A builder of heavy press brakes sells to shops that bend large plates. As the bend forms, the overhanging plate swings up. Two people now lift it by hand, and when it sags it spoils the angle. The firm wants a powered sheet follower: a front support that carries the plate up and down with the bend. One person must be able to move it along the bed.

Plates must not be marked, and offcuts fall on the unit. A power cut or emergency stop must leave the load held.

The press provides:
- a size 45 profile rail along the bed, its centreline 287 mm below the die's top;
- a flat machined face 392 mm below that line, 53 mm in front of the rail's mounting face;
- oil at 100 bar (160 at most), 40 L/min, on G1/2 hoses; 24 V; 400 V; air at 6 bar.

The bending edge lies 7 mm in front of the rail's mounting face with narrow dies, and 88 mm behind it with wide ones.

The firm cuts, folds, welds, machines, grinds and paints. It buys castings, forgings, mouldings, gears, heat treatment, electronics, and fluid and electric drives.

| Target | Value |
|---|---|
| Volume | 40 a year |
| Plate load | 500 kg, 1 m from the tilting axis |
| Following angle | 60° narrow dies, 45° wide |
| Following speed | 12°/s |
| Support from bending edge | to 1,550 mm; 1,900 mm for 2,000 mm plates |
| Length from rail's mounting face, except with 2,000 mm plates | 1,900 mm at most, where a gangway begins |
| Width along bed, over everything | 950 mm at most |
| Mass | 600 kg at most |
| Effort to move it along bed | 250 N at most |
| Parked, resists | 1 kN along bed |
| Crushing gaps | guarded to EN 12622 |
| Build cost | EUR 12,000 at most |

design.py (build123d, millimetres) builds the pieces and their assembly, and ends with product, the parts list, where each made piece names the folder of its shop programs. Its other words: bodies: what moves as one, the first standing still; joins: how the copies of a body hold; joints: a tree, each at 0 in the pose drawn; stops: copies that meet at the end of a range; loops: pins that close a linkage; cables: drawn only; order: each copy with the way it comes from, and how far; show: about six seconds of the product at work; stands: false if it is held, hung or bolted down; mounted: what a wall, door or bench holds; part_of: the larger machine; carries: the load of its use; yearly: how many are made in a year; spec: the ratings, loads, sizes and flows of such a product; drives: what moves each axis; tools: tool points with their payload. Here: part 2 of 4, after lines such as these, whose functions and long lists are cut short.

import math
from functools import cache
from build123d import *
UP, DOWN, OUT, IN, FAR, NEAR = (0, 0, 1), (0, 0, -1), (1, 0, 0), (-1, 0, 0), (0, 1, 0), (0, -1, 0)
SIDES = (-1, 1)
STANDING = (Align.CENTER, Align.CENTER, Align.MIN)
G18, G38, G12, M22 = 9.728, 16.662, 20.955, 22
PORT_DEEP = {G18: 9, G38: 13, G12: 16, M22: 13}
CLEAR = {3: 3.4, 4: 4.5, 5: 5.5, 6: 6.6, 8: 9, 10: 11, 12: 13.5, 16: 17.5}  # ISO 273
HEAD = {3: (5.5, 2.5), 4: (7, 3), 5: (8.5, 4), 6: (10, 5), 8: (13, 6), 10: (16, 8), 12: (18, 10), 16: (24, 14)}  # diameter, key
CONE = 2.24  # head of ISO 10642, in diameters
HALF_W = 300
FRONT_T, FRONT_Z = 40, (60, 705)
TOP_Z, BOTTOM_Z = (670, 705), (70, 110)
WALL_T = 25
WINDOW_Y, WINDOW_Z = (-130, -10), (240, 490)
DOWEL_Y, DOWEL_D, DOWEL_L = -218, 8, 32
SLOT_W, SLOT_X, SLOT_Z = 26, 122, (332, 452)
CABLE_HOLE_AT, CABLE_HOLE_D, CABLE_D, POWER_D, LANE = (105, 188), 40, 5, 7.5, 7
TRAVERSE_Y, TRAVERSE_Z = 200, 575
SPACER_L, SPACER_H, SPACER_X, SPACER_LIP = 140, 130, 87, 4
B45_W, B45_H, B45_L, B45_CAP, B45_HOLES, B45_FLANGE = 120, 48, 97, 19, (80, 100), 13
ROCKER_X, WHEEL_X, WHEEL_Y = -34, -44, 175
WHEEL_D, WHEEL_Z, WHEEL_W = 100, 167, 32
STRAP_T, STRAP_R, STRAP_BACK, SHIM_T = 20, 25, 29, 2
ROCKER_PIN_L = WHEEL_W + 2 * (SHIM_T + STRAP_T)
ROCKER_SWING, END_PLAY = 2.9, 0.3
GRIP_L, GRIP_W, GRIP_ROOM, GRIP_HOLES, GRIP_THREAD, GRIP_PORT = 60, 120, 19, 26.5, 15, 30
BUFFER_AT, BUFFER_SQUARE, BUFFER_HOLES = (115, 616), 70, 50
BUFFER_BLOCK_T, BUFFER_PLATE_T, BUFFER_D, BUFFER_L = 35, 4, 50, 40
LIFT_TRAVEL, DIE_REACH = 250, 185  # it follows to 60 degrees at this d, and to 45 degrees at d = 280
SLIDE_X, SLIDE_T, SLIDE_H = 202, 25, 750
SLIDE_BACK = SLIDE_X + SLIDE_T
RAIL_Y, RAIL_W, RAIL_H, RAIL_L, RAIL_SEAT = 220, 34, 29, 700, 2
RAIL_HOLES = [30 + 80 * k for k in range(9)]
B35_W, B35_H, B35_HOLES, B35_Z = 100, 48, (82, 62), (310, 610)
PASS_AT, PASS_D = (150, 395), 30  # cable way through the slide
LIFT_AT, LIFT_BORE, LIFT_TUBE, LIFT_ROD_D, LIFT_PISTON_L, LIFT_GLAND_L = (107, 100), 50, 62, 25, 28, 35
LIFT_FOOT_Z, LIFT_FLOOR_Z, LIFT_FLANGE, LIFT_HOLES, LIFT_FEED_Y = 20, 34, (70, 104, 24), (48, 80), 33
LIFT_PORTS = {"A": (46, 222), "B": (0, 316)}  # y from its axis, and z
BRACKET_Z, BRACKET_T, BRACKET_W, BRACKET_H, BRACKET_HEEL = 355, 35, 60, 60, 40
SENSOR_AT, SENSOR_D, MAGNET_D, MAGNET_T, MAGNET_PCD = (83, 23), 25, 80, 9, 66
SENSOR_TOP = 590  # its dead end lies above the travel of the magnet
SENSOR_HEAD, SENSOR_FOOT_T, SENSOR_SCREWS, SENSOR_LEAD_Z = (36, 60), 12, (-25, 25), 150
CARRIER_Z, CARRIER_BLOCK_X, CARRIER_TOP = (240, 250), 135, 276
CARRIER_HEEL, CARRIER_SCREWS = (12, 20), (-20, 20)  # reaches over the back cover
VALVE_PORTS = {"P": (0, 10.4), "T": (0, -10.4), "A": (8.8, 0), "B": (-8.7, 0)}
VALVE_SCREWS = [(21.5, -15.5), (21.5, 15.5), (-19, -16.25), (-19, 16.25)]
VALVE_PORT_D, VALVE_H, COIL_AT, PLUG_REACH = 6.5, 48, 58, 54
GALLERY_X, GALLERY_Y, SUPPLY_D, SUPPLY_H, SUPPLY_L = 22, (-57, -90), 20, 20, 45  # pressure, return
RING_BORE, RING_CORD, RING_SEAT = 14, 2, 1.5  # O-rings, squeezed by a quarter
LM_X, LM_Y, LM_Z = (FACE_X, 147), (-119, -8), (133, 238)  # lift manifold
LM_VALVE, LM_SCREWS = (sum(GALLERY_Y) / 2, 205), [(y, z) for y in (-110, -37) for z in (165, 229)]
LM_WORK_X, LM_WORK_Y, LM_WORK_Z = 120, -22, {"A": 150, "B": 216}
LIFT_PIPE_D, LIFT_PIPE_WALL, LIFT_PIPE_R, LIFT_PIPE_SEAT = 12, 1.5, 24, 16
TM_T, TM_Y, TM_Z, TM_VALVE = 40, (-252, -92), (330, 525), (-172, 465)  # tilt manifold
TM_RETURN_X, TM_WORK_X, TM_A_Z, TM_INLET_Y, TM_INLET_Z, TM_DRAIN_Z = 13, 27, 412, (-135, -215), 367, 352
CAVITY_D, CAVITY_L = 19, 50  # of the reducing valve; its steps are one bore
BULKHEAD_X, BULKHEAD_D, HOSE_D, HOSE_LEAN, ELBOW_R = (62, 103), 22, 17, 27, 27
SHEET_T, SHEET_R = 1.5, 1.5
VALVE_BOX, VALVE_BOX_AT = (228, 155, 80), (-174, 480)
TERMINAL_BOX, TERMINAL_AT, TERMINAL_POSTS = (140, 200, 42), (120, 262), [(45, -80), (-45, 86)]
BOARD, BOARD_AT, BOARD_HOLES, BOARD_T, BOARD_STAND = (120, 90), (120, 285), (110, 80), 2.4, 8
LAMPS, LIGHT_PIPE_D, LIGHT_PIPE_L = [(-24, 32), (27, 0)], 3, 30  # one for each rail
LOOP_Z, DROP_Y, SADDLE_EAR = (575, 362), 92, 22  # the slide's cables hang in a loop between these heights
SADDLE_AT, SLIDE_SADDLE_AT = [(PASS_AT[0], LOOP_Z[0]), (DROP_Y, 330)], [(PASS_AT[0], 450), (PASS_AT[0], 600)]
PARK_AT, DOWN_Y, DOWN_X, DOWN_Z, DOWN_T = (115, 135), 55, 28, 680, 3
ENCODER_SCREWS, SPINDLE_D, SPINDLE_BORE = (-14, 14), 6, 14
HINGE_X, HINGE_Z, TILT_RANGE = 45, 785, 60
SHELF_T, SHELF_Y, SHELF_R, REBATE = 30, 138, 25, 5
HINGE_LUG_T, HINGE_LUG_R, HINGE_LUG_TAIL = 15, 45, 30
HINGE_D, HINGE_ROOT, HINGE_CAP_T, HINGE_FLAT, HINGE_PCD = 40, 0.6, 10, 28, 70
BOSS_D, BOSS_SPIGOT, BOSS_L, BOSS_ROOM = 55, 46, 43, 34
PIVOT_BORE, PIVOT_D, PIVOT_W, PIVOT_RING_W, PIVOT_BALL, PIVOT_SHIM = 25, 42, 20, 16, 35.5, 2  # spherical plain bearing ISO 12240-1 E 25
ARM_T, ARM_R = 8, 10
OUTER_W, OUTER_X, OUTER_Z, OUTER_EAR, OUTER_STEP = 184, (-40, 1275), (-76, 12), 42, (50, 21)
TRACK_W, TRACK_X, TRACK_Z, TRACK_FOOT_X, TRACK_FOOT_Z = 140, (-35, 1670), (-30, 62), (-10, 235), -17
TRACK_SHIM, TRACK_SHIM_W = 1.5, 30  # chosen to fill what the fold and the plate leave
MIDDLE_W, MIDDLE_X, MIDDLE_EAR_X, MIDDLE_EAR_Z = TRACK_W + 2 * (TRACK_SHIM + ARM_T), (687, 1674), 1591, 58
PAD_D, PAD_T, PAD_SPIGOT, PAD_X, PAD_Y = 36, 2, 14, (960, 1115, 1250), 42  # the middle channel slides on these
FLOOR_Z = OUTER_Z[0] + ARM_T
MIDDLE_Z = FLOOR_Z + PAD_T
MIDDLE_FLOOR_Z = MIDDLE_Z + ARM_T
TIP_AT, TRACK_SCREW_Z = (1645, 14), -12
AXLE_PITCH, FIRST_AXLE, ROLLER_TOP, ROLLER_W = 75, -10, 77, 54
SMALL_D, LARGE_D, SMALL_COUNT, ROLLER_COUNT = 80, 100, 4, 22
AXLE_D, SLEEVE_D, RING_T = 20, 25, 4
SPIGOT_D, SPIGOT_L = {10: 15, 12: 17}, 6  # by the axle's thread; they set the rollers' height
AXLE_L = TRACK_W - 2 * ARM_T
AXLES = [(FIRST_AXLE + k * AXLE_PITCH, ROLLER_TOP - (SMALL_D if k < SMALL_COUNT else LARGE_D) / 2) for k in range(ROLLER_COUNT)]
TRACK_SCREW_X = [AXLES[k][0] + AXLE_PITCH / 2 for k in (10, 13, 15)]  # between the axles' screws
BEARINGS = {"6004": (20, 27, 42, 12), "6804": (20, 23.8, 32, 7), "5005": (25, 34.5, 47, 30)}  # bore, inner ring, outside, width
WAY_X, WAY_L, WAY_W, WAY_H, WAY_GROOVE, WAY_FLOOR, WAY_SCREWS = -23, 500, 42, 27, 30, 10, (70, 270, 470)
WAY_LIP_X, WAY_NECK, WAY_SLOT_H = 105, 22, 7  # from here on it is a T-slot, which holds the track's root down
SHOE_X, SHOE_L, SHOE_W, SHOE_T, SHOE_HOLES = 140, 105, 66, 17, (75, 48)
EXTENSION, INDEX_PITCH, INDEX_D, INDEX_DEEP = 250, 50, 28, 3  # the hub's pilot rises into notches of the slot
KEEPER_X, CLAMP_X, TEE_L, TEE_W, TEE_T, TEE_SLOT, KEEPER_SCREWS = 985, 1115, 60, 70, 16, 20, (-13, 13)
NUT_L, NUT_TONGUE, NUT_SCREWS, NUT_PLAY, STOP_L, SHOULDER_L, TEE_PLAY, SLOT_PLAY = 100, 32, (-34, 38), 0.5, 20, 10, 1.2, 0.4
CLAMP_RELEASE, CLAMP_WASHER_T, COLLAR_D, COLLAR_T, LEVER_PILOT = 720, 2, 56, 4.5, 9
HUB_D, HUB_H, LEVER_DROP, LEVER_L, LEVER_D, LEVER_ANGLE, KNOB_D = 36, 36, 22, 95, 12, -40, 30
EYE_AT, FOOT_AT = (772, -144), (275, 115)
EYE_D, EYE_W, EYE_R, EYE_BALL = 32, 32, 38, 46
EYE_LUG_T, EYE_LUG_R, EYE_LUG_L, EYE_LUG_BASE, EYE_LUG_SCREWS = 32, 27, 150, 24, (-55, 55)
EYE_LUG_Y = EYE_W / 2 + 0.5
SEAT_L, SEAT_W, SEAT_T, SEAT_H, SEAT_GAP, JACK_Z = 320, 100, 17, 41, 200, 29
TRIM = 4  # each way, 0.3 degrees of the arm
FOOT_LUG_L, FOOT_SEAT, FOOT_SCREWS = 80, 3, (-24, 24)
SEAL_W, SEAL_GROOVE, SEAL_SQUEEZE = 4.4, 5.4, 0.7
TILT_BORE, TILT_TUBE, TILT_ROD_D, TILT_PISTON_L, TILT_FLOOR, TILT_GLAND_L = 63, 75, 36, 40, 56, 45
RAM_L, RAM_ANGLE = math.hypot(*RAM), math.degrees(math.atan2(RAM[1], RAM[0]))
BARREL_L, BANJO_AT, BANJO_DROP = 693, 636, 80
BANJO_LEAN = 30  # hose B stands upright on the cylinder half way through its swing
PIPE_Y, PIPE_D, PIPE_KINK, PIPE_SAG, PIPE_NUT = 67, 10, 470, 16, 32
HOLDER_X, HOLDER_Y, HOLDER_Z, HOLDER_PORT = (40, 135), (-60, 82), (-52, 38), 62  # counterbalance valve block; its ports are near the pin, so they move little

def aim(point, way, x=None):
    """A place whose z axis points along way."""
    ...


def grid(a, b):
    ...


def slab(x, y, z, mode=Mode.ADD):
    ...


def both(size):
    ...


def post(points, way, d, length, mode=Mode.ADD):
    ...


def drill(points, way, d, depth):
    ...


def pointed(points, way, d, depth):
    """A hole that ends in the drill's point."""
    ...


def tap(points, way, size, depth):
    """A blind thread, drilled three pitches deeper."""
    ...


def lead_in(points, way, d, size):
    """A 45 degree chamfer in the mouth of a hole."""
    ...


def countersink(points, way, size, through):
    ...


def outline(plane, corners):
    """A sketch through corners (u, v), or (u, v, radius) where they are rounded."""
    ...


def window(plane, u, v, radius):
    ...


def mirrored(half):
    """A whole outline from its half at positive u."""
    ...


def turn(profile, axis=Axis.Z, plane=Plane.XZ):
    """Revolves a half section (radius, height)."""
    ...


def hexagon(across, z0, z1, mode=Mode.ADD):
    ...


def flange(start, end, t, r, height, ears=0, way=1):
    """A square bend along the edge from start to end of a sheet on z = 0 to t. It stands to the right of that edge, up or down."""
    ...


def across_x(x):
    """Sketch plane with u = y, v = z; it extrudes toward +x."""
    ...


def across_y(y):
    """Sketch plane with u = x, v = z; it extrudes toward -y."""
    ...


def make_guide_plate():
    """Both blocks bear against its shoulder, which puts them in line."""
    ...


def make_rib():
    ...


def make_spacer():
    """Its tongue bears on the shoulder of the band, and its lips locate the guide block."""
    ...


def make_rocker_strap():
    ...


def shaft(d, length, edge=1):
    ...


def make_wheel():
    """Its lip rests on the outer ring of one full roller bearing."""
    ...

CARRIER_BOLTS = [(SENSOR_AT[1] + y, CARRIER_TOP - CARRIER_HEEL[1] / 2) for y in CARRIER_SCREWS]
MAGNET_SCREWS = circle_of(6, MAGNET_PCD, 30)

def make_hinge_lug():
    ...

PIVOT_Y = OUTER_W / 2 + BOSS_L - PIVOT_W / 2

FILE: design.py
def make_sensor_bracket():
    """Carries the ring magnet round the sensor's tube; aluminium, so that it leaves the field alone."""
    (z0, z1), r, back = CARRIER_Z, MAGNET_D / 2, SLIDE_X - SENSOR_AT[0]
    with BuildPart() as part:
        with BuildSketch(Plane.XY.offset(z0)):
            Circle(r)
            Rectangle(back, MAGNET_D, align=(Align.MIN, Align.CENTER))
        extrude(amount=z1 - z0)
        slab((CARRIER_BLOCK_X - SENSOR_AT[0], back), both(MAGNET_D), (z1, CARRIER_TOP))
        slab((back - CARRIER_HEEL[0], back), both(MAGNET_D), (z0, CARRIER_TOP - CARRIER_HEEL[1]), Mode.SUBTRACT)
        drill([(0, 0, z1)], DOWN, SENSOR_D + 7, z1 - z0)
        drill([(*p, z1) for p in MAGNET_SCREWS], DOWN, 6, z1 - z0)
        tap([(back, y - SENSOR_AT[1], z) for y, z in CARRIER_BOLTS], IN, 8, 18)
    return part.part


def ear(height, half_foot):
    """Outline of a lug round a pin at the origin, which widens to its foot at v = height."""
    touch = math.atan2(height, half_foot) - math.acos(EYE_LUG_R / math.hypot(height, half_foot))
    u, v = EYE_LUG_R * math.cos(touch), EYE_LUG_R * math.sin(touch)
    with BuildSketch() as sketch:
        with BuildLine():
            Polyline((u, v), (half_foot, height), (-half_foot, height), (-u, v))
            ThreePointArc((-u, v), (0, -EYE_LUG_R), (u, v))
        make_face()
    return sketch.sketch


FOOT_LUG_H = FOOT_AT[0] - SLIDE_BACK + FOOT_SEAT


def make_foot_lug():
    with BuildPart() as part:
        extrude(ear(FOOT_LUG_H - 8, FOOT_LUG_L / 2), EYE_LUG_T / 2, both=True)
        slab(both(FOOT_LUG_L), (FOOT_LUG_H - 8, FOOT_LUG_H), both(EYE_LUG_T))
        drill([(0, 0, EYE_LUG_T / 2)], DOWN, EYE_D, EYE_LUG_T)
        lead_in([(0, 0, EYE_LUG_T / 2)], DOWN, EYE_D, 1)
        tap([(x, FOOT_LUG_H, 0) for x in FOOT_SCREWS], NEAR, 12, 25)
    return part.part


# ---------------------------------------------------------------- arm

def channel(width, z0, side):
    """A U of that outer width, whose walls have the outline side."""
    r, top = ARM_R + ARM_T, 100
    extrude(outline(across_x(-100), mirrored([(width / 2, z0, r), (width / 2, top)])), 1900, dir=OUT)
    extrude(outline(across_x(-100), mirrored([(width / 2 - ARM_T, z0 + ARM_T, ARM_R), (width / 2 - ARM_T, top)])), 1900, dir=OUT, mode=Mode.SUBTRACT)
    extrude(outline(across_y(0), side), width, both=True, mode=Mode.INTERSECT)


PADS = [(x, s * PAD_Y) for x in PAD_X for s in SIDES]


def make_outer_channel():
    (x0, x1), (z0, z1), (step_x, step_z) = OUTER_X, OUTER_Z, OUTER_STEP
    crown = OUTER_EAR + 3
    side = [(x0, z0 - 1), (x1, z0 - 1), (x1, z1 - step_z, 10), (x1 - step_x, z1 - step_z, 8), (x1 - step_x, z1, 8),
            (x0 + 2 * OUTER_EAR + 18, z1, 15), (x0 + 2 * OUTER_EAR - 18, crown, 40), (x0, crown, OUTER_EAR)]
    with BuildPart() as part:
        channel(OUTER_W, z0, side)
        drill([(0, -OUTER_W / 2, 0)], FAR, BOSS_SPIGOT + 0.4, OUTER_W)
        drill([(WAY_X + x, 0, z0) for x in WAY_SCREWS], UP, 8, ARM_T)
        drill([(KEEPER_X + x, 0, z0) for x in KEEPER_SCREWS], UP, CLEAR[10], ARM_T)
        drill([(CLAMP_X, 0, z0)], UP, INDEX_D + SLOT_PLAY, ARM_T)
        drill([(*p, z0) for p in PADS], UP, PAD_SPIGOT, ARM_T)
        drill([(EYE_AT[0] + x, y, z0) for x, y in EYE_BOLTS], UP, CLEAR[16], ARM_T)  # room for the screws' tips
        drill([(CLAMP_X + x, 0, z0) for x in NUT_SCREWS], UP, CLEAR[10], ARM_T)
    return part.part


def make_middle_channel():
    (x0, x1), top = MIDDLE_X, OUTER_Z[1]
    side = [(x0, MIDDLE_Z - 1), (x1, MIDDLE_Z - 1), (x1, MIDDLE_EAR_Z, 45), (MIDDLE_EAR_X, MIDDLE_EAR_Z, 14), (MIDDLE_EAR_X, top, 10), (x0, top, 20)]
    slot = (KEEPER_X - EXTENSION - TEE_L / 2, CLAMP_X + NUT_L / 2)  # its ends stop the extension
    with BuildPart() as part:
        channel(MIDDLE_W, MIDDLE_Z, side)
        with BuildSketch(Plane.XY.offset(MIDDLE_Z)):
            with Locations((sum(slot) / 2, 0)):
                SlotOverall(slot[1] - slot[0] + SLOT_PLAY, TEE_SLOT + SLOT_PLAY)
            with Locations(*[(CLAMP_X - x, 0) for x in range(0, EXTENSION + 1, INDEX_PITCH)]):
                Circle((INDEX_D + SLOT_PLAY) / 2)
        extrude(amount=ARM_T, mode=Mode.SUBTRACT)
        drill([(TIP_AT[0], -MIDDLE_W / 2, TIP_AT[1])], FAR, CLEAR[12], MIDDLE_W)
        for s in SIDES:
            countersink([(x, s * MIDDLE_W / 2, TRACK_SCREW_Z) for x in TRACK_SCREW_X], (0, -s, 0), 8, ARM_T)
    return part.part


SHOE_SCREWS = [(SHOE_X + x, y) for x, y in grid(*SHOE_HOLES)]


def roller_rail(side):
    """A rail in the flat of its wall (u along the arm, v up, outer face on z = 0), with a foot under the small rollers."""
    (x0, x1), (z0, z1), (foot0, foot1) = TRACK_X, TRACK_Z, TRACK_FOOT_X
    fold, nose = TRACK_FOOT_Z + ARM_R + ARM_T, AXLES[0][0] - x0
    corners = [(foot0, fold), (foot1, fold), (foot1, fold + 6), (foot1 + 10, fold + 6), (foot1 + 10, z0, 10), (x1, z0, 10), (x1, z1, 48),
               (x0, z1, nose - 1), (x0, z1 - 2 * nose, nose - 6), (foot0, z1 - 2 * nose, 4)]
    extrude(outline(Plane.XY, corners), ARM_T, dir=UP)
    flange((foot0, fold), (foot1, fold), ARM_T, ARM_R, TRACK_W / 2 - 0.25)
    drill([(*p, 0) for p in AXLES[:-1]], UP, SPIGOT_D[10], ARM_T)
    drill([(*AXLES[-1], 0)], UP, SPIGOT_D[12], ARM_T)
    drill([(*TIP_AT, 0)], UP, CLEAR[12], ARM_T)
    drill([(x, TRACK_SCREW_Z, 0) for x in TRACK_SCREW_X], UP, 8, ARM_T)
    drill([(x, TRACK_FOOT_Z, TRACK_W / 2 - y) for x, y in SHOE_SCREWS if y > 0], FAR, 8, ARM_T)
    if side < 0:
        mirror(about=Plane.XY, mode=Mode.REPLACE)


def make_far_rail():
    with BuildPart() as part:
        roller_rail(1)
    return part.part


def make_near_rail():
    with BuildPart() as part:
        roller_rail(-1)
    return part.part


BOSS_SEAT, BOSS_FLOOR = BOSS_L - (PIVOT_W + PIVOT_RING_W) / 2, BOSS_L - PIVOT_W - 4


def make_boss():
    """Welded into the ear of the outer channel, then bored and tapped in line with its twin, so that the encoder's spindle runs true."""
    r, spigot, seat = BOSS_D / 2, BOSS_SPIGOT / 2, PIVOT_D - 0.02
    with BuildPart() as part:
        turn([(0, -ARM_T), (spigot - 1, -ARM_T), (spigot, 1 - ARM_T), (spigot, 0), (r, 0), (r, BOSS_L - 0.5), (r - 0.5, BOSS_L), (0, BOSS_L)])
        drill([(0, 0, BOSS_L)], DOWN, seat, BOSS_L - BOSS_SEAT)
        drill([(0, 0, BOSS_L)], DOWN, BOSS_ROOM, BOSS_L - BOSS_FLOOR)
        lead_in([(0, 0, BOSS_L)], DOWN, seat, 1)
        tap([(0, 0, BOSS_FLOOR)], DOWN, SPINDLE_D, 12)
    return part.part


SPINDLE_L = SHELF_Y + HINGE_LUG_T + HINGE_CAP_T - OUTER_W / 2 - BOSS_FLOOR - 1


def make_encoder_spindle():
    """Carries the encoder's magnet through the hollow pin; the slot is for the screwdriver."""
    r = SPINDLE_D / 2
    with BuildPart() as part:
        turn([(0, -10), (r - 0.8, -10), (r, -9.2), (r, -2.5), (r - 0.7, -2.5), (r - 0.7, 0), (5, 0), (5, SPINDLE_L), (0, SPINDLE_L)])
        drill([(0, 0, SPINDLE_L)], DOWN, 6.1, 3)
        slab(both(10), both(1.5), (SPINDLE_L - 2, SPINDLE_L), Mode.SUBTRACT)
    return part.part


EYE_LUG_CENTRE = EYE_LUG_Y + EYE_LUG_T / 2
EYE_LUG_H = OUTER_Z[0] - SEAT_T - EYE_AT[1]
EYE_BOLTS = [(x, s * EYE_LUG_CENTRE) for x in EYE_LUG_SCREWS for s in SIDES]


def make_bracket_seat():
    """Welded under the arm. Jack screws in its end blocks shift the eye lugs, which trims the level."""
    with BuildPart() as part:
        slab(both(SEAT_L), both(SEAT_W), (-SEAT_H, 0))
        slab(both(SEAT_GAP), both(SEAT_W), (-SEAT_H, -SEAT_T), Mode.SUBTRACT)
        drill([(*p, 0) for p in EYE_BOLTS], DOWN, 16, SEAT_T)
        for s in SIDES:
            mouths = [(s * SEAT_L / 2, t * EYE_LUG_CENTRE, -JACK_Z) for t in SIDES]
            drill(mouths, (-s, 0, 0), 12, (SEAT_L - SEAT_GAP) / 2)
            pointed(mouths, (-s, 0, 0), 15, 35)
    return part.part


def make_eye_lug():
    neck = EYE_LUG_H - EYE_LUG_BASE
    with BuildPart() as part:
        with BuildSketch() as side:
            add(ear(neck, 32))
            with Locations((0, neck + EYE_LUG_BASE / 2)):
                Rectangle(EYE_LUG_L, EYE_LUG_BASE)
            fillet([v for v in side.vertices() if abs(v.Y - neck) < 0.01 and abs(v.X) < EYE_LUG_L / 4], 4.5)  # the cutter's radius in a sharp corner
        extrude(amount=EYE_LUG_T / 2, both=True)
        drill([(0, 0, EYE_LUG_T / 2)], DOWN, EYE_D, EYE_LUG_T)
        lead_in([(0, 0, EYE_LUG_T / 2)], DOWN, EYE_D, 1)
        with BuildSketch(across_y(EYE_LUG_H)):
            with Locations(*[(x, 0) for x in EYE_LUG_SCREWS]):
                SlotOverall(CLEAR[16] + 2 * TRIM, CLEAR[16])
        extrude(amount=EYE_LUG_BASE, mode=Mode.SUBTRACT)
    return part.part


CLIP_Y, CLIP_T, CLIP_GROOVE = EYE_LUG_Y + EYE_LUG_T + 0.1, 1.5, 30.3  # groove of DIN 471 and DIN 983, 32 x 1.5


def make_eye_pin():
    r, end = EYE_D / 2 - 0.02, CLIP_Y + 6
    half = [(r, CLIP_Y), (CLIP_GROOVE / 2, CLIP_Y), (CLIP_GROOVE / 2, CLIP_Y + 1.6), (r, CLIP_Y + 1.6), (r, end - 1), (r - 1, end), (0, end)]
    with BuildPart() as part:
        turn([(u, -v) for u, v in reversed(half)] + half)
    return part.part


def make_slideway():
    cut = Mode.SUBTRACT
    with BuildPart() as part:
        slab((0, WAY_L), both(WAY_W), (0, WAY_H))
        extrude(window(Plane.XY.offset(WAY_FLOOR), (-20, WAY_LIP_X), both(WAY_GROOVE), 10), WAY_H, dir=UP, mode=cut)
        slab((0, WAY_L), both(WAY_NECK), (WAY_FLOOR, WAY_H), cut)
        slab((0, WAY_L), both(WAY_GROOVE), (WAY_FLOOR, WAY_FLOOR + WAY_SLOT_H), cut)
        countersink([(x, 0, WAY_FLOOR) for x in WAY_SCREWS], DOWN, 8, WAY_FLOOR)
    return part.part


SHOE_H, SHOE_FOOT_T, SHOE_NECK = TRACK_FOOT_Z - FLOOR_Z - WAY_FLOOR, WAY_SLOT_H - 0.3, WAY_NECK - 1


def make_shoe():
    """Its foot runs greased in the slideway, and hooks under the lips when the tip is loaded."""
    with BuildPart() as part:
        slab(both(SHOE_L), both(SHOE_W), (-SHOE_T, 0))
        slab(both(SHOE_L), both(SHOE_NECK), (-SHOE_H, -SHOE_T))
        slab(both(SHOE_L), both(WAY_GROOVE - SLOT_PLAY), (-SHOE_H, SHOE_FOOT_T - SHOE_H))
        drill([(*p, 0) for p in grid(*SHOE_HOLES)], DOWN, CLEAR[8], SHOE_T)
    return part.part


def make_slide_pad():
    r, spigot, length = PAD_D / 2, PAD_SPIGOT / 2 + 0.04, ARM_T - 1
    with BuildPart() as part:
        turn([(0, -length), (spigot - 0.5, -length), (spigot, 0.5 - length), (spigot, 0), (r, 0), (r, PAD_T), (0, PAD_T)])
    return part.part


def tee(length, tongues, tongue_l, deep):
    """A block that lies over the floor of the middle channel, with tongues in its slot."""
    extrude(window(Plane.XY, both(length), both(TEE_W), 5), TEE_T, dir=UP)
    with BuildSketch() as plan:
        with Locations(*[(x, 0) for x in tongues]):
            SlotOverall(tongue_l, TEE_SLOT)
    extrude(plan.sketch, deep, dir=DOWN)


def make_keeper():
    deep = PAD_T + ARM_T + TEE_PLAY
    with BuildPart() as part:
        tee(TEE_L, [0], TEE_L, deep)
        drill([(x, 0, TEE_T) for x in KEEPER_SCREWS], DOWN, 10, TEE_T + deep)
    return part.part


def make_clamp_nut():
    """The lever draws it down on the middle channel; two shoulder screws guide it, and the short one keeps it."""
    with BuildPart() as part:
        tee(NUT_L, both(NUT_L - NUT_TONGUE), NUT_TONGUE, ARM_T + NUT_PLAY)
        drill([(0, 0, TEE_T)], DOWN, 16, TEE_T)
        drill([(x, 0, TEE_T) for x in NUT_SCREWS], DOWN, 8, TEE_T + ARM_T + NUT_PLAY)
    return part.part


HUB_Z = OUTER_Z[0] - CLAMP_WASHER_T
INDEX_L, STUD_L, STUD_RELIEF = MIDDLE_Z + INDEX_DEEP - HUB_Z, MIDDLE_FLOOR_Z + TEE_T + 2 - HUB_Z, 6


def make_lever_hub():
    """Two turns drop its pilot out of the notch, and its collar onto the head of the stop screw. The rod's full shank bears in a bore."""
    r, collar, pilot, neck = HUB_D / 2, COLLAR_D / 2, INDEX_D / 2 - 0.1, INDEX_L + STUD_RELIEF
    with BuildPart() as part:
        turn([(0, -HUB_H), (r - 2, -HUB_H), (r, 2 - HUB_H), (r, -COLLAR_T), (collar, -COLLAR_T), (collar, 0), (pilot, 0), (pilot, INDEX_L - 0.5), (pilot - 0.5, INDEX_L),
              (6.5, INDEX_L), (6.5, neck), (8, neck), (8, STUD_L - 1.5), (6.5, STUD_L), (0, STUD_L)])
        drill([(r, 0, -LEVER_DROP)], IN, LEVER_D + 0.1, LEVER_PILOT)
        tap([(r - LEVER_PILOT, 0, -LEVER_DROP)], IN, 8, 16)
    return part.part


LEVER_ROD_L = LEVER_L - HUB_D / 2 + LEVER_PILOT - KNOB_D / 2 + 2


def make_lever_rod():
    stud = [(LEVER_D / 2, 0), (3.1, 0), (3.1, 3), (4, 3), (4, 13), (3, 14), (0, 14)]
    with BuildPart() as part:
        turn([(u, -v) for u, v in reversed(stud)] + [(u, LEVER_ROD_L + v) for u, v in stud])
    return part.part


# ---------------------------------------------------------------- rollers

def roller(d, bearing):
    """A bearing seat in each face. Its web is shut in between the outer rings, with play so that it can't load the balls."""
    _, _, outside, deep = BEARINGS[bearing]
    r, seat, web = d / 2, (outside - 0.1) / 2, outside / 2 - 2.5
    rim = [(seat, 0.5), (seat + 0.5, 0), (r - 0.5, 0), (r, 0.5)]
    floor = ROLLER_W - deep - END_PLAY
    turn([(web, deep), (seat, deep), *rim, *[(u, ROLLER_W - v) for u, v in reversed(rim)], (seat, floor), (web, floor)])


def make_small_roller():
    with BuildPart() as part:
        roller(SMALL_D, "6804")
    return part.part


def make_large_roller():
    with BuildPart() as part:
        roller(LARGE_D, "6004")
    return part.part


def distance_tube(bearing):
    """Stands between the inner rings, so that the axle screws don't load the balls."""
    bore, ring, _, deep = BEARINGS[bearing]
    r, outside, length = bore / 2 + 0.2, min(ring - 0.3, bore + 5) / 2, ROLLER_W - 2 * deep
    turn([(r, 0), (outside, 0), (outside, length), (r + 0.5, length), (r, length - 0.5)])


def make_small_tube():
    with BuildPart() as part:
        distance_tube("6804")
    return part.part


def make_large_tube():
    with BuildPart() as part:
        distance_tube("6004")
    return part.part


JOURNAL_L = ROLLER_W + 2 * RING_T


def axle(thread):
    """The bearings sit on the journal; the thicker half fills the free side of the track, and a spigot at each end sits in its rail."""
    r, big, spigot, end = AXLE_D / 2 - 0.005, SLEEVE_D / 2, SPIGOT_D[thread] / 2 - 0.05, AXLE_L + SPIGOT_L
    turn([(0, -SPIGOT_L), (spigot - 0.7, -SPIGOT_L), (spigot, 0.7 - SPIGOT_L), (spigot, 0), (r - 0.3, 0), (r, 0.3), (r, JOURNAL_L), (big, JOURNAL_L), (big, AXLE_L - 0.5),
          (big - 0.5, AXLE_L), (spigot, AXLE_L), (spigot, end - 0.7), (spigot - 0.7, end), (0, end)])
    tap([(0, 0, -SPIGOT_L)], UP, thread, 2 * thread + 2)
    tap([(0, 0, end)], DOWN, thread, 2 * thread + 2)


def make_axle():
    with BuildPart() as part:
        axle(10)
    return part.part


def make_tip_axle():
    with BuildPart() as part:
        axle(12)
    return part.part


def make_tip_stay():
    with BuildPart() as part:
        shaft(30, AXLE_L)
        tap([(0, 0, 0)], UP, 12, 22)
        tap([(0, 0, AXLE_L)], DOWN, 12, 22)
    return part.part


def make_axle_ring():
    """Its hub bears on the inner ring only."""
    bore = AXLE_D / 2 + 0.1
    with BuildPart() as part:
        turn([(bore, 0), (14, 0), (14, RING_T - 1), (11.8, RING_T - 1), (11.8, RING_T), (bore, RING_T)])
    return part.part


# ---------------------------------------------------------------- standard parts

def shank(m, length):
    tip = min(0.12 * m, 0.6)
    return [(0, -length), (m / 2 - tip, -length), (m / 2, tip - length)]


@cache
def make_cap_screw(m, length):
    """ISO 4762"""
    d, key = HEAD[m]
    with BuildPart() as part:
        turn(shank(m, length) + [(m / 2, 0), (d / 2, 0), (d / 2, 0.9 * m), (0.44 * d, m), (0, m)])
        hexagon(key, 0.45 * m, m, Mode.SUBTRACT)
    return part.part


@cache
def make_sunk_screw(m, length):
    """ISO 10642"""
    r = CONE * m / 2
    with BuildPart() as part:
        turn(shank(m, length) + [(m / 2, m / 2 - r), (r, 0), (0, 0)])
        hexagon(m // 2 + 1, -0.44 * m, 0, Mode.SUBTRACT)
    return part.part


@cache
def make_button_screw(m, length):
    """ISO 7380"""
    r, high = 0.875 * m, 0.55 * m
    with BuildPart() as part:
        turn(shank(m, length) + [(m / 2, 0), (r, 0), (r, 0.15 * high), (0.9 * r, 0.4 * high), (0.4 * r, high), (0, high)])
        hexagon(m // 2 + 1, 0.4 * high, high, Mode.SUBTRACT)
    return part.part


@cache
def make_flanged_screw(m, length, collar):
    """Low socket head with a captive washer."""
    r, high = HEAD[m][0] / 2, 0.7 * m
    with BuildPart() as part:
        turn(shank(m, length) + [(m / 2, 0), (collar / 2, 0), (collar / 2, 2), (r, 2), (r, high - 0.8), (r - 0.8, high), (0, high)])
        hexagon(m - 4, 2.5, high, Mode.SUBTRACT)
    return part.part


def make_shoulder_screw(length):
    """ISO 7379, 10 with M8; its shoulder bears on z = 0."""
    with BuildPart() as part:
        turn(shank(8, 13) + [(4, 0), (5, 0), (5, length), (8, length), (8, length + 7), (0, length + 7)])
        hexagon(5, length + 3, length + 7, Mode.SUBTRACT)
    return part.part


def make_set_screw(m, length):
    """ISO 4026"""
    with BuildPart() as part:
        turn(shank(m, length) + [(m / 2, 0), (0, 0)])
        hexagon(m / 2, -0.39 * length, 0, Mode.SUBTRACT)
    return part.part


def make_nut(m, across, high, insert=0):
    with BuildPart() as part:
        hexagon(across, 0, high)
        if insert:
            post([(0, 0, high)], UP, 0.94 * across, insert)
        drill([(0, 0, 0)], UP, m, high + insert)
    return part.part


def make_ring(bore, d, thickness):
    with BuildPart() as part:
        turn([(bore / 2, 0), (d / 2, 0), (d / 2, thickness), (bore / 2, thickness)])
    return part.part


def make_inner_ring(bearing):
    bore, ring, _, width = BEARINGS[bearing]
    return make_ring(bore, ring, width)


def make_outer_ring(bearing):
    _, ring, outside, width = BEARINGS[bearing]
    bore, r, land = ring / 2 + 0.05, outside / 2, outside / 2 - 2.5
    with BuildPart() as part:
        turn([(bore, 0.3), (land, 0.3), (land, 0), (r, 0), (r, width), (land, width), (land, width - 0.3), (bore, width - 0.3)])
    return part.part


def make_dowel():
    with BuildPart() as part:
        shaft(DOWEL_D, DOWEL_L, 0.8)
    return part.part


def make_clip():
    """DIN 983 retaining ring."""
    with BuildPart() as part:
        turn([(CLIP_GROOVE / 2, 0), (22, 0), (22, CLIP_T), (CLIP_GROOVE / 2, CLIP_T)])
        slab(both(2), (0, 22), (0, CLIP_T), Mode.SUBTRACT)
        drill([(s * 3.5, 19, 0) for s in SIDES], UP, 2.5, CLIP_T)
    return part.part


def make_o_ring():
    """Drawn as sold, before its seat squeezes it."""
    with BuildPart() as part:
        Torus((RING_BORE + RING_CORD) / 2, RING_CORD / 2)
    return part.part


def make_track_shim():
    with BuildPart() as part:
        extrude(window(Plane.XY, both(TRACK_SHIM_W), both(TRACK_SHIM_W), 3), TRACK_SHIM, dir=UP)
        with BuildSketch():
            with Locations((TRACK_SHIM_W / 2, 0)):
                SlotCenterToCenter(TRACK_SHIM_W, CLEAR[12])
        extrude(amount=TRACK_SHIM, mode=Mode.SUBTRACT)
    return part.part


def make_pivot_inner():
    with BuildPart() as part:
        Sphere(PIVOT_BALL / 2)
        Box(PIVOT_D, PIVOT_D, PIVOT_W, mode=Mode.INTERSECT)
        Cylinder(PIVOT_BORE / 2, PIVOT_W, mode=Mode.SUBTRACT)
    return part.part


def make_pivot_outer():
    with BuildPart() as part:
        Cylinder(PIVOT_D / 2, PIVOT_RING_W)
        Sphere(PIVOT_BALL / 2 + 0.04, mode=Mode.SUBTRACT)
    return part.part


def make_standoff(m, across, length, stud):
    with BuildPart() as part:
        hexagon(across, 0, length)
        post([(0, 0, 0)], DOWN, m, stud)
        drill([(0, 0, length)], DOWN, m, min(2.5 * m, length - 1.5))
    return part.part


def make_knob():
    """DIN 319 ball knob."""
    with BuildPart() as part:
        with Locations((0, 0, KNOB_D / 2 - 2)):
            Sphere(KNOB_D / 2)
        split(bisect_by=Plane.XY)
        drill([(0, 0, 0)], UP, 8, 17)
    return part.part


def make_buffer_plate():
    with BuildPart() as part:
        extrude(window(Plane.XY, both(BUFFER_SQUARE), both(BUFFER_SQUARE), 7), BUFFER_PLATE_T, dir=UP)
        drill([(*p, 0) for p in grid(BUFFER_HOLES, BUFFER_HOLES)], UP, CLEAR[6], BUFFER_PLATE_T)
    return part.part


def make_buffer():
    with BuildPart() as part:
        turn([(0, 0), (BUFFER_D / 2, 0), (BUFFER_D / 2, BUFFER_L, 7), (0, BUFFER_L)])
    return part.part


# ---------------------------------------------------------------- guides: z from the mounting face to the rail, x along it

B45_CAP_SCREWS = [(s * 33, 29) for s in SIDES]


def make_traverse_block():
    half = [(B45_W / 2, 0), (B45_W / 2, B45_FLANGE + 2), (41, 36), (41, B45_H - 1), (40, B45_H), (23, B45_H), (23, 22), (20, 19), (20, 17)]
    with BuildPart() as part:
        extrude(outline(across_x(0), mirrored(half)), B45_L / 2, both=True)
        for x, y in grid(1, 1):
            slab((60 * x, 100 * x), (81 * y, 130 * y), (B45_FLANGE, B45_H), Mode.SUBTRACT)
        drill([(*p, 0) for p in grid(*B45_HOLES)], UP, 10.4, B45_FLANGE)  # the core of its M12 threads
        for s in SIDES:
            slab(both(B45_L), (s * 31, s * 33), (B45_H - 1, B45_H), Mode.SUBTRACT)
            drill([(s * B45_L / 2, *p) for p in B45_CAP_SCREWS], (-s, 0, 0), 4, 10)
    return part.part


def make_traverse_cap():
    """End cap with its wiper, cut to the size 45 rail."""
    half = [(38, 1), (41, 4), (41, B45_H - 5), (39, B45_H - 3), (20, B45_H - 3), (16, 41), (16, 34), (22.5, 28), (22.5, 24), (19, 20)]
    with BuildPart() as part:
        extrude(outline(across_x(0), mirrored(half)), B45_CAP, dir=OUT)
        drill([(B45_CAP, 0, 9)], IN, 5, 4)
        drill([(B45_CAP, *p) for p in B45_CAP_SCREWS], IN, CLEAR[4], B45_CAP)
    return part.part


def make_rail_clamp():
    """Springs close its jaws on the flanks of the rail, and air opens them; the air port is underneath."""
    half = [(GRIP_W / 2, 0), (GRIP_W / 2, B45_H), (23, B45_H), (23, GRIP_ROOM)]
    with BuildPart() as part:
        extrude(outline(across_x(0), mirrored(half)), GRIP_L / 2, both=True)
        drill([(*p, 0) for p in grid(GRIP_HOLES, GRIP_HOLES)], UP, 10, GRIP_THREAD)
        drill([(0, GRIP_W / 2, GRIP_PORT)], NEAR, G18, PORT_DEEP[G18])
    return part.part


def rail_section(play):
    half = [(17, 0), (17, 7), (12, 11), (12, 16), (17, 21), (17, 26), (14, RAIL_H)]
    return mirrored([(u + play, v + (play if v > 21 else -play if v > 11 else 0)) for u, v in half])


def make_lift_rail():
    with BuildPart() as part:
        extrude(outline(across_x(0), rail_section(0)), RAIL_L, dir=OUT)
        chamfer(part.edges().group_by(Axis.X)[0], 1)  # leads the blocks on
        drill([(x, 0, RAIL_H) for x in RAIL_HOLES], DOWN, CLEAR[8], RAIL_H)
        drill([(x, 0, RAIL_H) for x in RAIL_HOLES], DOWN, 14, 12)
    return part.part

def make_lift_block():
    with BuildPart() as part:
        extrude(outline(across_x(0), mirrored([(B35_W / 2, 0), (B35_W / 2, 18), (35, 18), (35, 40.5)])), 40, both=True)
        slab(both(112), both(68), (1, 40))
        extrude(outline(across_x(0), [(u, B35_H - v) for u, v in rail_section(0.04)]), 60, both=True, mode=Mode.SUBTRACT)
        drill([(x, y, 0) for y, x in grid(*B35_HOLES)], UP, 10, 18)
    return part.part


# ---------------------------------------------------------------- cylinders

LIFT_STOP_Z = LIFT_FLOOR_Z + LIFT_PISTON_L + LIFT_TRAVEL
LIFT_TOP_Z, LIFT_SEAL_Z = LIFT_STOP_Z + LIFT_GLAND_L, LIFT_STOP_Z + 18
LIFT_PORT_X, LIFT_STUD = LM_X[1] - LIFT_AT[0], BRACKET_T + 24


def make_lift_barrel():
    """Port A leads through the counterbalance valve and down the feed tube to the foot; B opens that valve through the tube's upper half."""
    (a_y, a_z), (_, b_z), (width, length, thick) = *LIFT_PORTS.values(), LIFT_FLANGE
    with BuildPart() as part:
        post([(0, 0, LIFT_FOOT_Z)], UP, LIFT_TUBE, LIFT_TOP_Z - LIFT_FOOT_Z)
        post([(0, LIFT_FEED_Y, LIFT_FOOT_Z + 5)], UP, 11, b_z - LIFT_FOOT_Z)
        extrude(window(Plane.XY.offset(BOTTOM_Z[1]), both(width), both(length), 6), thick, dir=UP)
        slab((-20, LIFT_PORT_X), (20, a_y + 15), (a_z - 25, a_z + 20))
        post([(-20, a_y - 2, a_z)], IN, 24, 16)
        post([(0, 0, b_z)], OUT, 28, LIFT_PORT_X)  # the ports have flat faces, ISO 1179-1
        drill([(0, 0, LIFT_FLOOR_Z)], UP, LIFT_BORE, LIFT_TOP_Z)
        drill([(*p, BOTTOM_Z[1]) for p in grid(*LIFT_HOLES)], UP, 10, thick)
        mouths = [(LIFT_PORT_X, *p) for p in LIFT_PORTS.values()]
        drill(mouths, IN, G38, 12)
        drill(mouths, IN, 7, LIFT_PORT_X + 3)
        drill([(0, a_y, a_z)], NEAR, 6, a_y - LIFT_FEED_Y + 2)
        drill([(0, LIFT_FEED_Y, a_z)], DOWN, 7, a_z - LIFT_FLOOR_Z + 5)
        drill([(0, LIFT_FEED_Y, LIFT_FLOOR_Z - 2)], NEAR, 6, LIFT_FEED_Y)
    return part.part


def make_lift_gland():
    bore, r, nose = LIFT_ROD_D / 2 + 0.05, LIFT_BORE / 2, LIFT_STOP_Z + 10
    with BuildPart() as part:
        turn([(bore, LIFT_STOP_Z), (r - 4, LIFT_STOP_Z), (r - 4, nose), (r, nose), (r, LIFT_TOP_Z), (bore, LIFT_TOP_Z), (bore, LIFT_SEAL_Z + 7),
              (bore + 4, LIFT_SEAL_Z + 7), (bore + 4, LIFT_SEAL_Z), (bore, LIFT_SEAL_Z)])
    return part.part


def piston(bore, z0, length):
    """Half section of a piston with the groove for its seal."""
    r, low, high = bore / 2 - 0.05, z0 + (length - SEAL_GROOVE) / 2, z0 + (length + SEAL_GROOVE) / 2
    return [(0, z0), (r, z0), (r, low), (r - 5, low), (r - 5, high), (r, high), (r, z0 + length)]


def make_lift_rod():
    r = LIFT_ROD_D / 2
    with BuildPart() as part:
        turn(piston(LIFT_BORE, LIFT_FLOOR_Z, LIFT_PISTON_L) + [(r, LIFT_FLOOR_Z + LIFT_PISTON_L), (r, BRACKET_Z), (8, BRACKET_Z), (8, BRACKET_Z + LIFT_STUD - 1),
                                                               (7, BRACKET_Z + LIFT_STUD), (0, BRACKET_Z + LIFT_STUD)])
    return part.part


def make_piston_seal(bore):
    """Drawn as sold, before the barrel squeezes it."""
    return make_ring(bore - 10.1, bore + 2 * SEAL_SQUEEZE, SEAL_W)


def make_rod_seal(rod):
    return make_ring(rod - 2 * SEAL_SQUEEZE, rod + 8.1, SEAL_W)


def eye(x):
    """Head of a rod eye about the y axis, with the seat for its ball."""
    post([(x, -13, 0)], FAR, 2 * EYE_R, 26)
    with Locations(Location((x, 0, 0), (90, 0, 0))):
        Sphere(EYE_BALL / 2 + 0.05, mode=Mode.SUBTRACT)


def make_tilt_barrel():
    """Along x from the foot pin; port A is on the near side and B on the far side."""
    with BuildPart() as part:
        slab((25, HOLDER_X[0]), both(26), both(56))
        eye(0)
        slab(HOLDER_X, HOLDER_Y, HOLDER_Z)
        post([(HOLDER_X[0], 0, 0)], OUT, TILT_TUBE, BARREL_L - HOLDER_X[0])
        post([(BANJO_AT, 0, 0)], DOWN, 28, 55)
        drill([(TILT_FLOOR, 0, 0)], OUT, TILT_BORE, BARREL_L)
        drill([(BANJO_AT, 0, 0)], DOWN, 8, 55)
        drill([(BANJO_AT, 0, -55)], UP, G38, 12)
        drill([(HOLDER_PORT, HOLDER_Y[0], 0)], FAR, G38, 18)
        drill([(HOLDER_PORT, -43, 0)], IN, 7, HOLDER_PORT - 45)
        drill([(49, -43, 0)], FAR, 7, 46)
        drill([(47, 0, 0)], OUT, 9, 12)
        drill([(HOLDER_PORT, HOLDER_Y[1], 0)], NEAR, G38, 18)
        drill([(HOLDER_PORT, PIPE_Y, 0)], OUT, PIPE_D - 3, HOLDER_X[1] - HOLDER_PORT)
    return part.part


def make_tilt_gland():
    bore, r, x0 = TILT_ROD_D / 2 + 0.05, TILT_BORE / 2, BARREL_L - TILT_GLAND_L
    with BuildPart() as part:
        turn([(bore, x0), (r, x0), (r, BARREL_L), (bore, BARREL_L), (bore, x0 + 32), (bore + 4, x0 + 32), (bore + 4, x0 + 25), (bore, x0 + 25)], Axis.X, Plane.YX)
    return part.part


def make_tilt_rod():
    r, end = TILT_ROD_D / 2, RAM_L - 28
    with BuildPart() as part:
        turn(piston(TILT_BORE, TILT_FLOOR, TILT_PISTON_L) + [(r, TILT_FLOOR + TILT_PISTON_L), (r, end), (0, end)], Axis.X, Plane.YX)
        for s in SIDES:
            slab((end - 20, end), (s * 15, s * r), both(2 * r), Mode.SUBTRACT)
    return part.part


def make_rod_eye():
    with BuildPart() as part:
        eye(0)
        drill([(-28, 0, 0)], IN, TILT_ROD_D, 20)
    return part.part


def make_eye_ball():
    with BuildPart() as part:
        Sphere(EYE_BALL / 2)
        Box(EYE_BALL, EYE_BALL, 26, mode=Mode.INTERSECT)
        Cylinder(18.8, EYE_W)
        Cylinder(EYE_D / 2, EYE_W, mode=Mode.SUBTRACT)
    return part.part


def make_feed_pipe():
    with BuildPart() as part:
        with BuildLine():
            FilletPolyline((HOLDER_X[1], PIPE_Y, 0), (PIPE_KINK, PIPE_Y, 0), (BANJO_AT - 12, PIPE_Y, -PIPE_SAG), (BANJO_AT, PIPE_Y, -BANJO_DROP), (BANJO_AT, PIPE_NUT, -BANJO_DROP), radius=25)
        with BuildSketch(Plane((HOLDER_X[1], PIPE_Y, 0), z_dir=OUT)):
            Circle(PIPE_D / 2)
            Circle(PIPE_D / 2 - 1.5, mode=Mode.SUBTRACT)
        sweep()
    return part.part


def make_pipe_banjo():
    with BuildPart() as part:
        hexagon(27, 0, 12)
        hexagon(24, 12, 38)
        hexagon(14, 38, 52)
        post([(0, 0, 0)], DOWN, G38, STUD_DEEP)
        post([(0, 0, BANJO_DROP - 55)], FAR, 22, PIPE_NUT)
        drill([(0, 0, -STUD_DEEP)], UP, 8, 40)
        drill([(0, 0, BANJO_DROP - 55)], FAR, PIPE_D - 3, PIPE_NUT)
    return part.part


# ---------------------------------------------------------------- valves and fittings

STUD_DEEP, BANJO_TAIL, BANJO_H, COUPLING_H, STUD_ELBOW_H, TAIL_L = 10, 28, 11, 14, 19, 55


def make_valve():
    """Size 6 valve: x along the spool, z off the ISO 4401-03 face."""
    with BuildPart() as part:
        slab(both(68), both(46), (0, VALVE_H))
        post([(-82, 0, VALVE_H / 2)], OUT, 43, 164)
        post([(-92, 0, VALVE_H / 2)], OUT, 28, 184)
        for x in (-COIL_AT, COIL_AT):
            slab((x - 14, x + 14), (-PLUG_REACH, 0), (VALVE_H / 2 - 14, VALVE_H / 2 + 14))
        drill([(*p, 0) for p in VALVE_SCREWS], UP, CLEAR[5], VALVE_H)
        drill([(*p, VALVE_H) for p in VALVE_SCREWS], DOWN, 9.5, 6)
        drill([(*p, 0) for p in VALVE_PORTS.values()], UP, VALVE_PORT_D, VALVE_H / 2)
        drill([(-15, 0, VALVE_H / 2)], OUT, 16, 30)
    return part.part


def make_reducing_valve():
    with BuildPart() as part:
        post([(0, 0, 0)], DOWN, M22, STUD_DEEP)
        post([(0, 0, 0)], DOWN, CAVITY_D - 0.06, CAVITY_L - 2)
        hexagon(27, 0, 22)
        post([(0, 0, 22)], UP, 18, 24)  # sealed cap over its setting screw
    return part.part


def make_hose_tail():
    """The ferrule turns on the stud, under pressure too; the two are drawn as one"""
    with BuildPart() as part:
        hexagon(22, 0, 10)
        turn([(0, -STUD_DEEP), (G38 / 2, -STUD_DEEP), (G38 / 2, 12), (12, 12), (12, 27), (10.5, 28), (10.5, TAIL_L), (0, TAIL_L)])
        drill([(0, 0, TAIL_L)], DOWN, 9, TAIL_L + STUD_DEEP)
    return part.part


def make_banjo():
    with BuildPart() as part:
        post([(0, 0, -STUD_DEEP)], UP, G38, STUD_DEEP)
        post([(0, 0, 0)], UP, 24, 2 * BANJO_H)
        hexagon(19, 2 * BANJO_H, 2 * BANJO_H + 8)
        post([(0, 0, BANJO_H)], OUT, 20, BANJO_TAIL)
        drill([(0, 0, -STUD_DEEP)], UP, 9, STUD_DEEP + BANJO_H + 6)
        drill([(0, 0, BANJO_H)], OUT, 8, BANJO_TAIL)
    return part.part


def make_stud_elbow():
    """A hollow bolt with a hexagon socket draws it down, so neither it nor its hose is turned."""
    with BuildPart() as part:
        post([(0, 0, -STUD_DEEP)], UP, G38, STUD_DEEP)
        post([(0, 0, 0)], UP, 24, 7)
        slab((-11, 14), both(22), (7, STUD_ELBOW_H + 11))
        hexagon(8, STUD_ELBOW_H + 6, STUD_ELBOW_H + 11, Mode.SUBTRACT)
        post([(0, 0, STUD_ELBOW_H)], OUT, 16, BANJO_TAIL)
        post([(BANJO_TAIL, 0, STUD_ELBOW_H)], IN, 22, 3)
        drill([(0, 0, -STUD_DEEP)], UP, 9, STUD_DEEP + STUD_ELBOW_H + 4)
        drill([(0, 0, STUD_ELBOW_H)], OUT, 8, BANJO_TAIL)
    return part.part


def make_supply_elbow():
    """A mitred hose end on a hollow bolt with a hexagon socket."""
    r = SUPPLY_D / 2
    with BuildPart() as part:
        with BuildLine(Plane.XZ):
            Polyline((0, 0), (0, SUPPLY_H), (SUPPLY_L, SUPPLY_H))
        with BuildSketch():
            Circle(r)
        sweep(transition=Transition.RIGHT)
        post([(SUPPLY_L, 0, SUPPLY_H)], IN, SUPPLY_D + 2, 16)
        post([(0, 0, 0)], DOWN, G38, STUD_DEEP)
        hexagon(8, SUPPLY_H + 6, SUPPLY_H + r + 1, Mode.SUBTRACT)
        drill([(0, 0, -STUD_DEEP)], UP, 10, STUD_DEEP + SUPPLY_H + 4.7)
        drill([(0, 0, SUPPLY_H)], OUT, 9, SUPPLY_L)
    return part.part


def make_banjo_coupling():
    """ISO 8434-1 cutting ring end, 12L, on a hollow bolt."""
    with BuildPart() as part:
        post([(0, 0, -STUD_DEEP)], UP, G38, STUD_DEEP)
        post([(0, 0, 0)], UP, 24, 2 * COUPLING_H)
        hexagon(22, 2 * COUPLING_H, 2 * COUPLING_H + 8)
        post([(0, 0, COUPLING_H)], OUT, 18, 15)
        with BuildSketch(across_x(15)):
            with Locations((0, COUPLING_H)):
                RegularPolygon(11, 6, major_radius=False)
        extrude(amount=15.5)
        drill([(0, 0, -STUD_DEEP)], UP, 9, STUD_DEEP + COUPLING_H + 6)
        drill([(0, 0, COUPLING_H)], OUT, 8, LIFT_PIPE_SEAT)
        drill([(LIFT_PIPE_SEAT, 0, COUPLING_H)], OUT, LIFT_PIPE_D, 15)
    return part.part


def make_plug():
    with BuildPart() as part:
        post([(0, 0, 0)], DOWN, G18, 7)
        hexagon(5, -4, 0, Mode.SUBTRACT)
    return part.part


BULKHEAD_TAIL, SWIVEL_Z = WALL_T + 40, (14, 35)


def make_bulkhead():
    with BuildPart() as part:
        post([(0, 0, -BULKHEAD_TAIL)], UP, BULKHEAD_D, BULKHEAD_TAIL + 26)
        hexagon(30, -WALL_T - 10, -WALL_T)
        drill([(0, 0, -BULKHEAD_TAIL)], UP, 10, BULKHEAD_TAIL + 26)
    return part.part


def make_swivel_nut():
    with BuildPart() as part:
        hexagon(27, *SWIVEL_Z)
        drill([(0, 0, SWIVEL_Z[0])], UP, BULKHEAD_D, 14)
        drill([(0, 0, SWIVEL_Z[0])], UP, 16, 30)
    return part.part


def make_hose_elbow():
    z = SWIVEL_Z[1] + ELBOW_R
    with BuildPart() as part:
        with BuildLine(Plane.XZ):
            FilletPolyline((0, 26), (0, z), (ELBOW_R + 3, z), radius=ELBOW_R)
        with BuildSketch(Plane.XY.offset(26)):
            Circle(8)
            Circle(5, mode=Mode.SUBTRACT)
        sweep()
        turn([(7, 26), (10, 26), (10, 28), (7, 28)])  # the swivel nut draws this collar onto the fitting
        post([(ELBOW_R + 3, 0, z)], IN, 22, 2.9)
        drill([(ELBOW_R + 3, 0, z)], IN, 10, 2.95)
    return part.part


# ---------------------------------------------------------------- electrics

SWITCH_L, SOCKET_L, TERMINAL_H = 55, 35, 22


def make_switch():
    """Inductive switch M12 x 1, sensing at z = 0."""
    with BuildPart() as part:
        post([(0, 0, 0)], DOWN, 12, SWITCH_L)
    return part.part


def make_socket():
    with BuildPart() as part:
        post([(0, 0, 0)], DOWN, 16, 11)
        hexagon(19, 0, 6)
        post([(0, 0, 6)], UP, 12, SOCKET_L - 6)
        drill([(0, 0, SOCKET_L)], DOWN, 8.2, 10)
    return part.part


def make_encoder():
    with BuildPart() as part:
        turn([(0, 0), (18, 0), (18, 14, 2), (0, 14)])
        post([(0, 0, 7)], IN, 9, 24)
        drill([(0, y, 0) for y in ENCODER_SCREWS], UP, CLEAR[3], 14)
        drill([(0, y, 14) for y in ENCODER_SCREWS], DOWN, 6, 4)
    return part.part


def make_height_sensor():
    with BuildPart() as part:
        extrude(window(Plane.XY, both(64), both(SENSOR_HEAD[0] + 2), 6), SENSOR_FOOT_T, dir=UP)
        post([(0, 0, 0)], UP, *SENSOR_HEAD)
        post([(0, 0, 0)], UP, SENSOR_D, SENSOR_TOP - BOTTOM_Z[1])
        chamfer(part.edges().sort_by(Axis.Z)[-1], 1)
        drill([(x, 0, 0) for x in SENSOR_SCREWS], UP, 8, SENSOR_FOOT_T)
    return part.part


def make_sensor_magnet():
    with BuildPart() as part:
        post([(0, 0, 0)], UP, MAGNET_D, MAGNET_T)
        drill([(0, 0, 0)], UP, SENSOR_D + 5, MAGNET_T)
        drill([(*p, 0) for p in MAGNET_SCREWS], UP, CLEAR[6], MAGNET_T)
    return part.part


def make_terminal(ways):
    # The soldered header and its keyed screw plug, pitch 3.5, are drawn as one
    with BuildPart() as part:
        Box(3.5 * ways + 1.4, 10, TERMINAL_H, align=STANDING)
    return part.part


def make_saddle():
    with BuildPart() as part:
        slab(both(12), (-14, 14), (0, 14))
        slab(both(12), (14, 29), (0, 4))
        slab(both(12), (-11, 11), (3, 11), Mode.SUBTRACT)
        drill([(0, SADDLE_EAR, 0)], UP, CLEAR[5], 4)
    return part.part


def make_light_pipe():
    with BuildPart() as part:
        turn([(0, -0.8), (2, -0.8), (2, 0), (LIGHT_PIPE_D / 2, 0), (LIGHT_PIPE_D / 2, LIGHT_PIPE_L), (0, LIGHT_PIPE_L)])
    return part.part


def make_wall_grommet():
    """Grips and seals eight cables. Drawn as sold, before the hole squeezes it."""
    r = CABLE_HOLE_D / 2 + 0.4
    with BuildPart() as part:
        turn([(0, -2), (r + 4, -2), (r + 4, 0), (r, 0), (r, 12), (r - 2, 14), (0, 14)])
        drill([(LANE * i, LANE * j, -2) for i in (-1, 0, 1) for j in (-1, 0, 1) if (i, j) != (1, 0)], UP, CABLE_D, 16)
        drill([(-LANE, LANE, -2)], UP, POWER_D, 16)
    return part.part


def make_grommet():
    with BuildPart() as part:
        turn([(CABLE_D / 2, -2), (10.5, -2), (10.5, 0), (8.25, 0), (8.25, SHEET_T), (10.5, SHEET_T), (10.5, SHEET_T + 2), (CABLE_D / 2, SHEET_T + 2)])
    return part.part


# ---------------------------------------------------------------- places

ARM = Pos(HINGE_X, 0, HINGE_Z)
CYLINDER = Pos(FOOT_AT[0], 0, FOOT_AT[1]) * Rot(0, -RAM_ANGLE, 0)
LEVER = ARM * Pos(CLAMP_X, 0, HUB_Z) * Rot(0, 0, LEVER_ANGLE)
EYE = ARM * Pos(EYE_AT[0], 0, EYE_AT[1])
FOOT = Pos(FOOT_AT[0], 0, FOOT_AT[1])
ROLLER_SIDES = [1 if k % 2 else -1 for k in range(ROLLER_COUNT)]
AXLE_AT = [ARM * aim((x, s * AXLE_L / 2, z), (0, -s, 0)) for (x, z), s in zip(AXLES, ROLLER_SIDES)]
SMALL_AT, LARGE_AT = AXLE_AT[:SMALL_COUNT], AXLE_AT[SMALL_COUNT:]
FLIP = Rot(180, 0, 0)
STRAP_Z = (WHEEL_Z - SHIM_T - STRAP_T, WHEEL_Z + WHEEL_W + SHIM_T)
ROCKER_PINS = [(WHEEL_X, -WHEEL_Y), (WHEEL_X, WHEEL_Y), (ROCKER_X, 0)]
CAP_AT = [aim((*p, z), way) for z, way in ((STRAP_Z[0], DOWN), (STRAP_Z[0] + ROCKER_PIN_L, UP)) for p in ROCKER_PINS]
TRAVERSE_AT = [aim((-SPACER_X, s * TRAVERSE_Y, TRAVERSE_Z), IN) for s in SIDES]
TRAVERSE_CAP_AT = [at * Rot(0, 0, a) * Pos(B45_L / 2, 0, 0) for at in TRAVERSE_AT for a in (0, 180)]
BUFFERS = [aim((BUFFER_AT[0], s * HALF_W, BUFFER_AT[1]), (0, s, 0)) for s in SIDES]
LIFT = Pos(*LIFT_AT, 0)
SUPPLY_ELBOWS = [Pos(GALLERY_X, y, WINDOW_Z[0]) for y in GALLERY_Y]
LIFT_VALVE = aim((LM_X[1], *LM_VALVE), OUT, DOWN)
TILT_VALVE = aim((SLIDE_BACK + TM_T, *TM_VALVE), OUT, NEAR)
MANIFOLD = Pos(SLIDE_BACK, 0, 0)
BOX_BACK = aim((SLIDE_BACK + TM_T, *VALVE_BOX_AT), OUT)
BOARD_FACE = aim((BOARD_AT[0], HALF_W + BOARD_STAND, BOARD_AT[1]), FAR, IN)
LEAN = (math.sin(math.radians(HOSE_LEAN)), 0, -math.cos(math.radians(HOSE_LEAN)))
BULKHEADS = [aim((x, -HALF_W, SLOT_Z[1]), NEAR) for x in BULKHEAD_X]
ELBOWS = [aim((x, -HALF_W, SLOT_Z[1]), NEAR, LEAN) for x in BULKHEAD_X]
HINGE_CAPS = [ARM * aim((0, s * (SHELF_Y + HINGE_LUG_T), 0), (0, s, 0), (-s, 0, 0)) for s in SIDES]
ENCODER = HINGE_CAPS[1] * Pos(0, 0, HINGE_CAP_T)
PIVOTS = [ARM * aim((0, s * PIVOT_Y, 0), (0, s, 0)) for s in SIDES]
SENSOR, CARRIER = Pos(*SENSOR_AT, BOTTOM_Z[1]), Pos(*SENSOR_AT, 0)
SADDLES = [aim((FRONT_T, *p), OUT, UP) for p in SADDLE_AT] + [aim((SLIDE_BACK, *p), OUT, UP) for p in SLIDE_SADDLE_AT] + [aim((SLIDE_X, PASS_AT[0], LOOP_Z[1]), IN, UP)]
SWITCHES = [aim((PARK_AT[0], HALF_W + 17, PARK_AT[1]), FAR), Pos(SLIDE_BACK + DOWN_X, DOWN_Y, HINGE_Z + OUTER_Z[0] - 2)]
LIFT_BANJOS = [aim((LM_X[1], LM_WORK_Y, z), OUT) for z in LM_WORK_Z.values()] + [aim((LM_X[1], LIFT_AT[1] + y, z), OUT, DOWN) for y, z in LIFT_PORTS.values()]
LIFT_PIPES = [aim((LM_X[1] + COUPLING_H, LM_WORK_Y + LIFT_PIPE_SEAT, z), FAR, UP) for z in LM_WORK_Z.values()]
BANJOS = ([MANIFOLD * aim((TM_T, y, TM_INLET_Z), OUT, DOWN) for y in TM_INLET_Y]
          + [CYLINDER * Pos(HOLDER_PORT, HOLDER_Y[1], 0) * Rot(0, -BANJO_LEAN, 0) * aim((0, 0, 0), FAR)])
STUD_ELBOW = MANIFOLD * aim((TM_WORK_X, TM_Y[0], TM_A_Z), NEAR, DOWN)
TAILS = [MANIFOLD * aim((TM_WORK_X, TM_Y[1], TM_VALVE[1]), FAR), CYLINDER * aim((HOLDER_PORT, HOLDER_Y[0], 0), NEAR)]
SHIM_AT = [(x, TRACK_SCREW_Z) for x in TRACK_SCREW_X] + [TIP_AT]
TERMINAL_LID = aim((TERMINAL_AT[0], HALF_W + TERMINAL_BOX[2], TERMINAL_AT[1]), NEAR)


def lift(z):
    return Pos(0, 0, z)


def backward(way):
    return tuple(-k for k in way)


if __name__ == "__main__":
    frame_screw, m12, m6 = make_cap_screw(10, 45), make_cap_screw(12, 45), make_cap_screw(6, 12)
    spacer, guide_plate, rib, strap, wheel, hinge_lug = make_spacer(), make_guide_plate(), make_rib(), make_rocker_strap(), make_wheel(), make_hinge_lug()
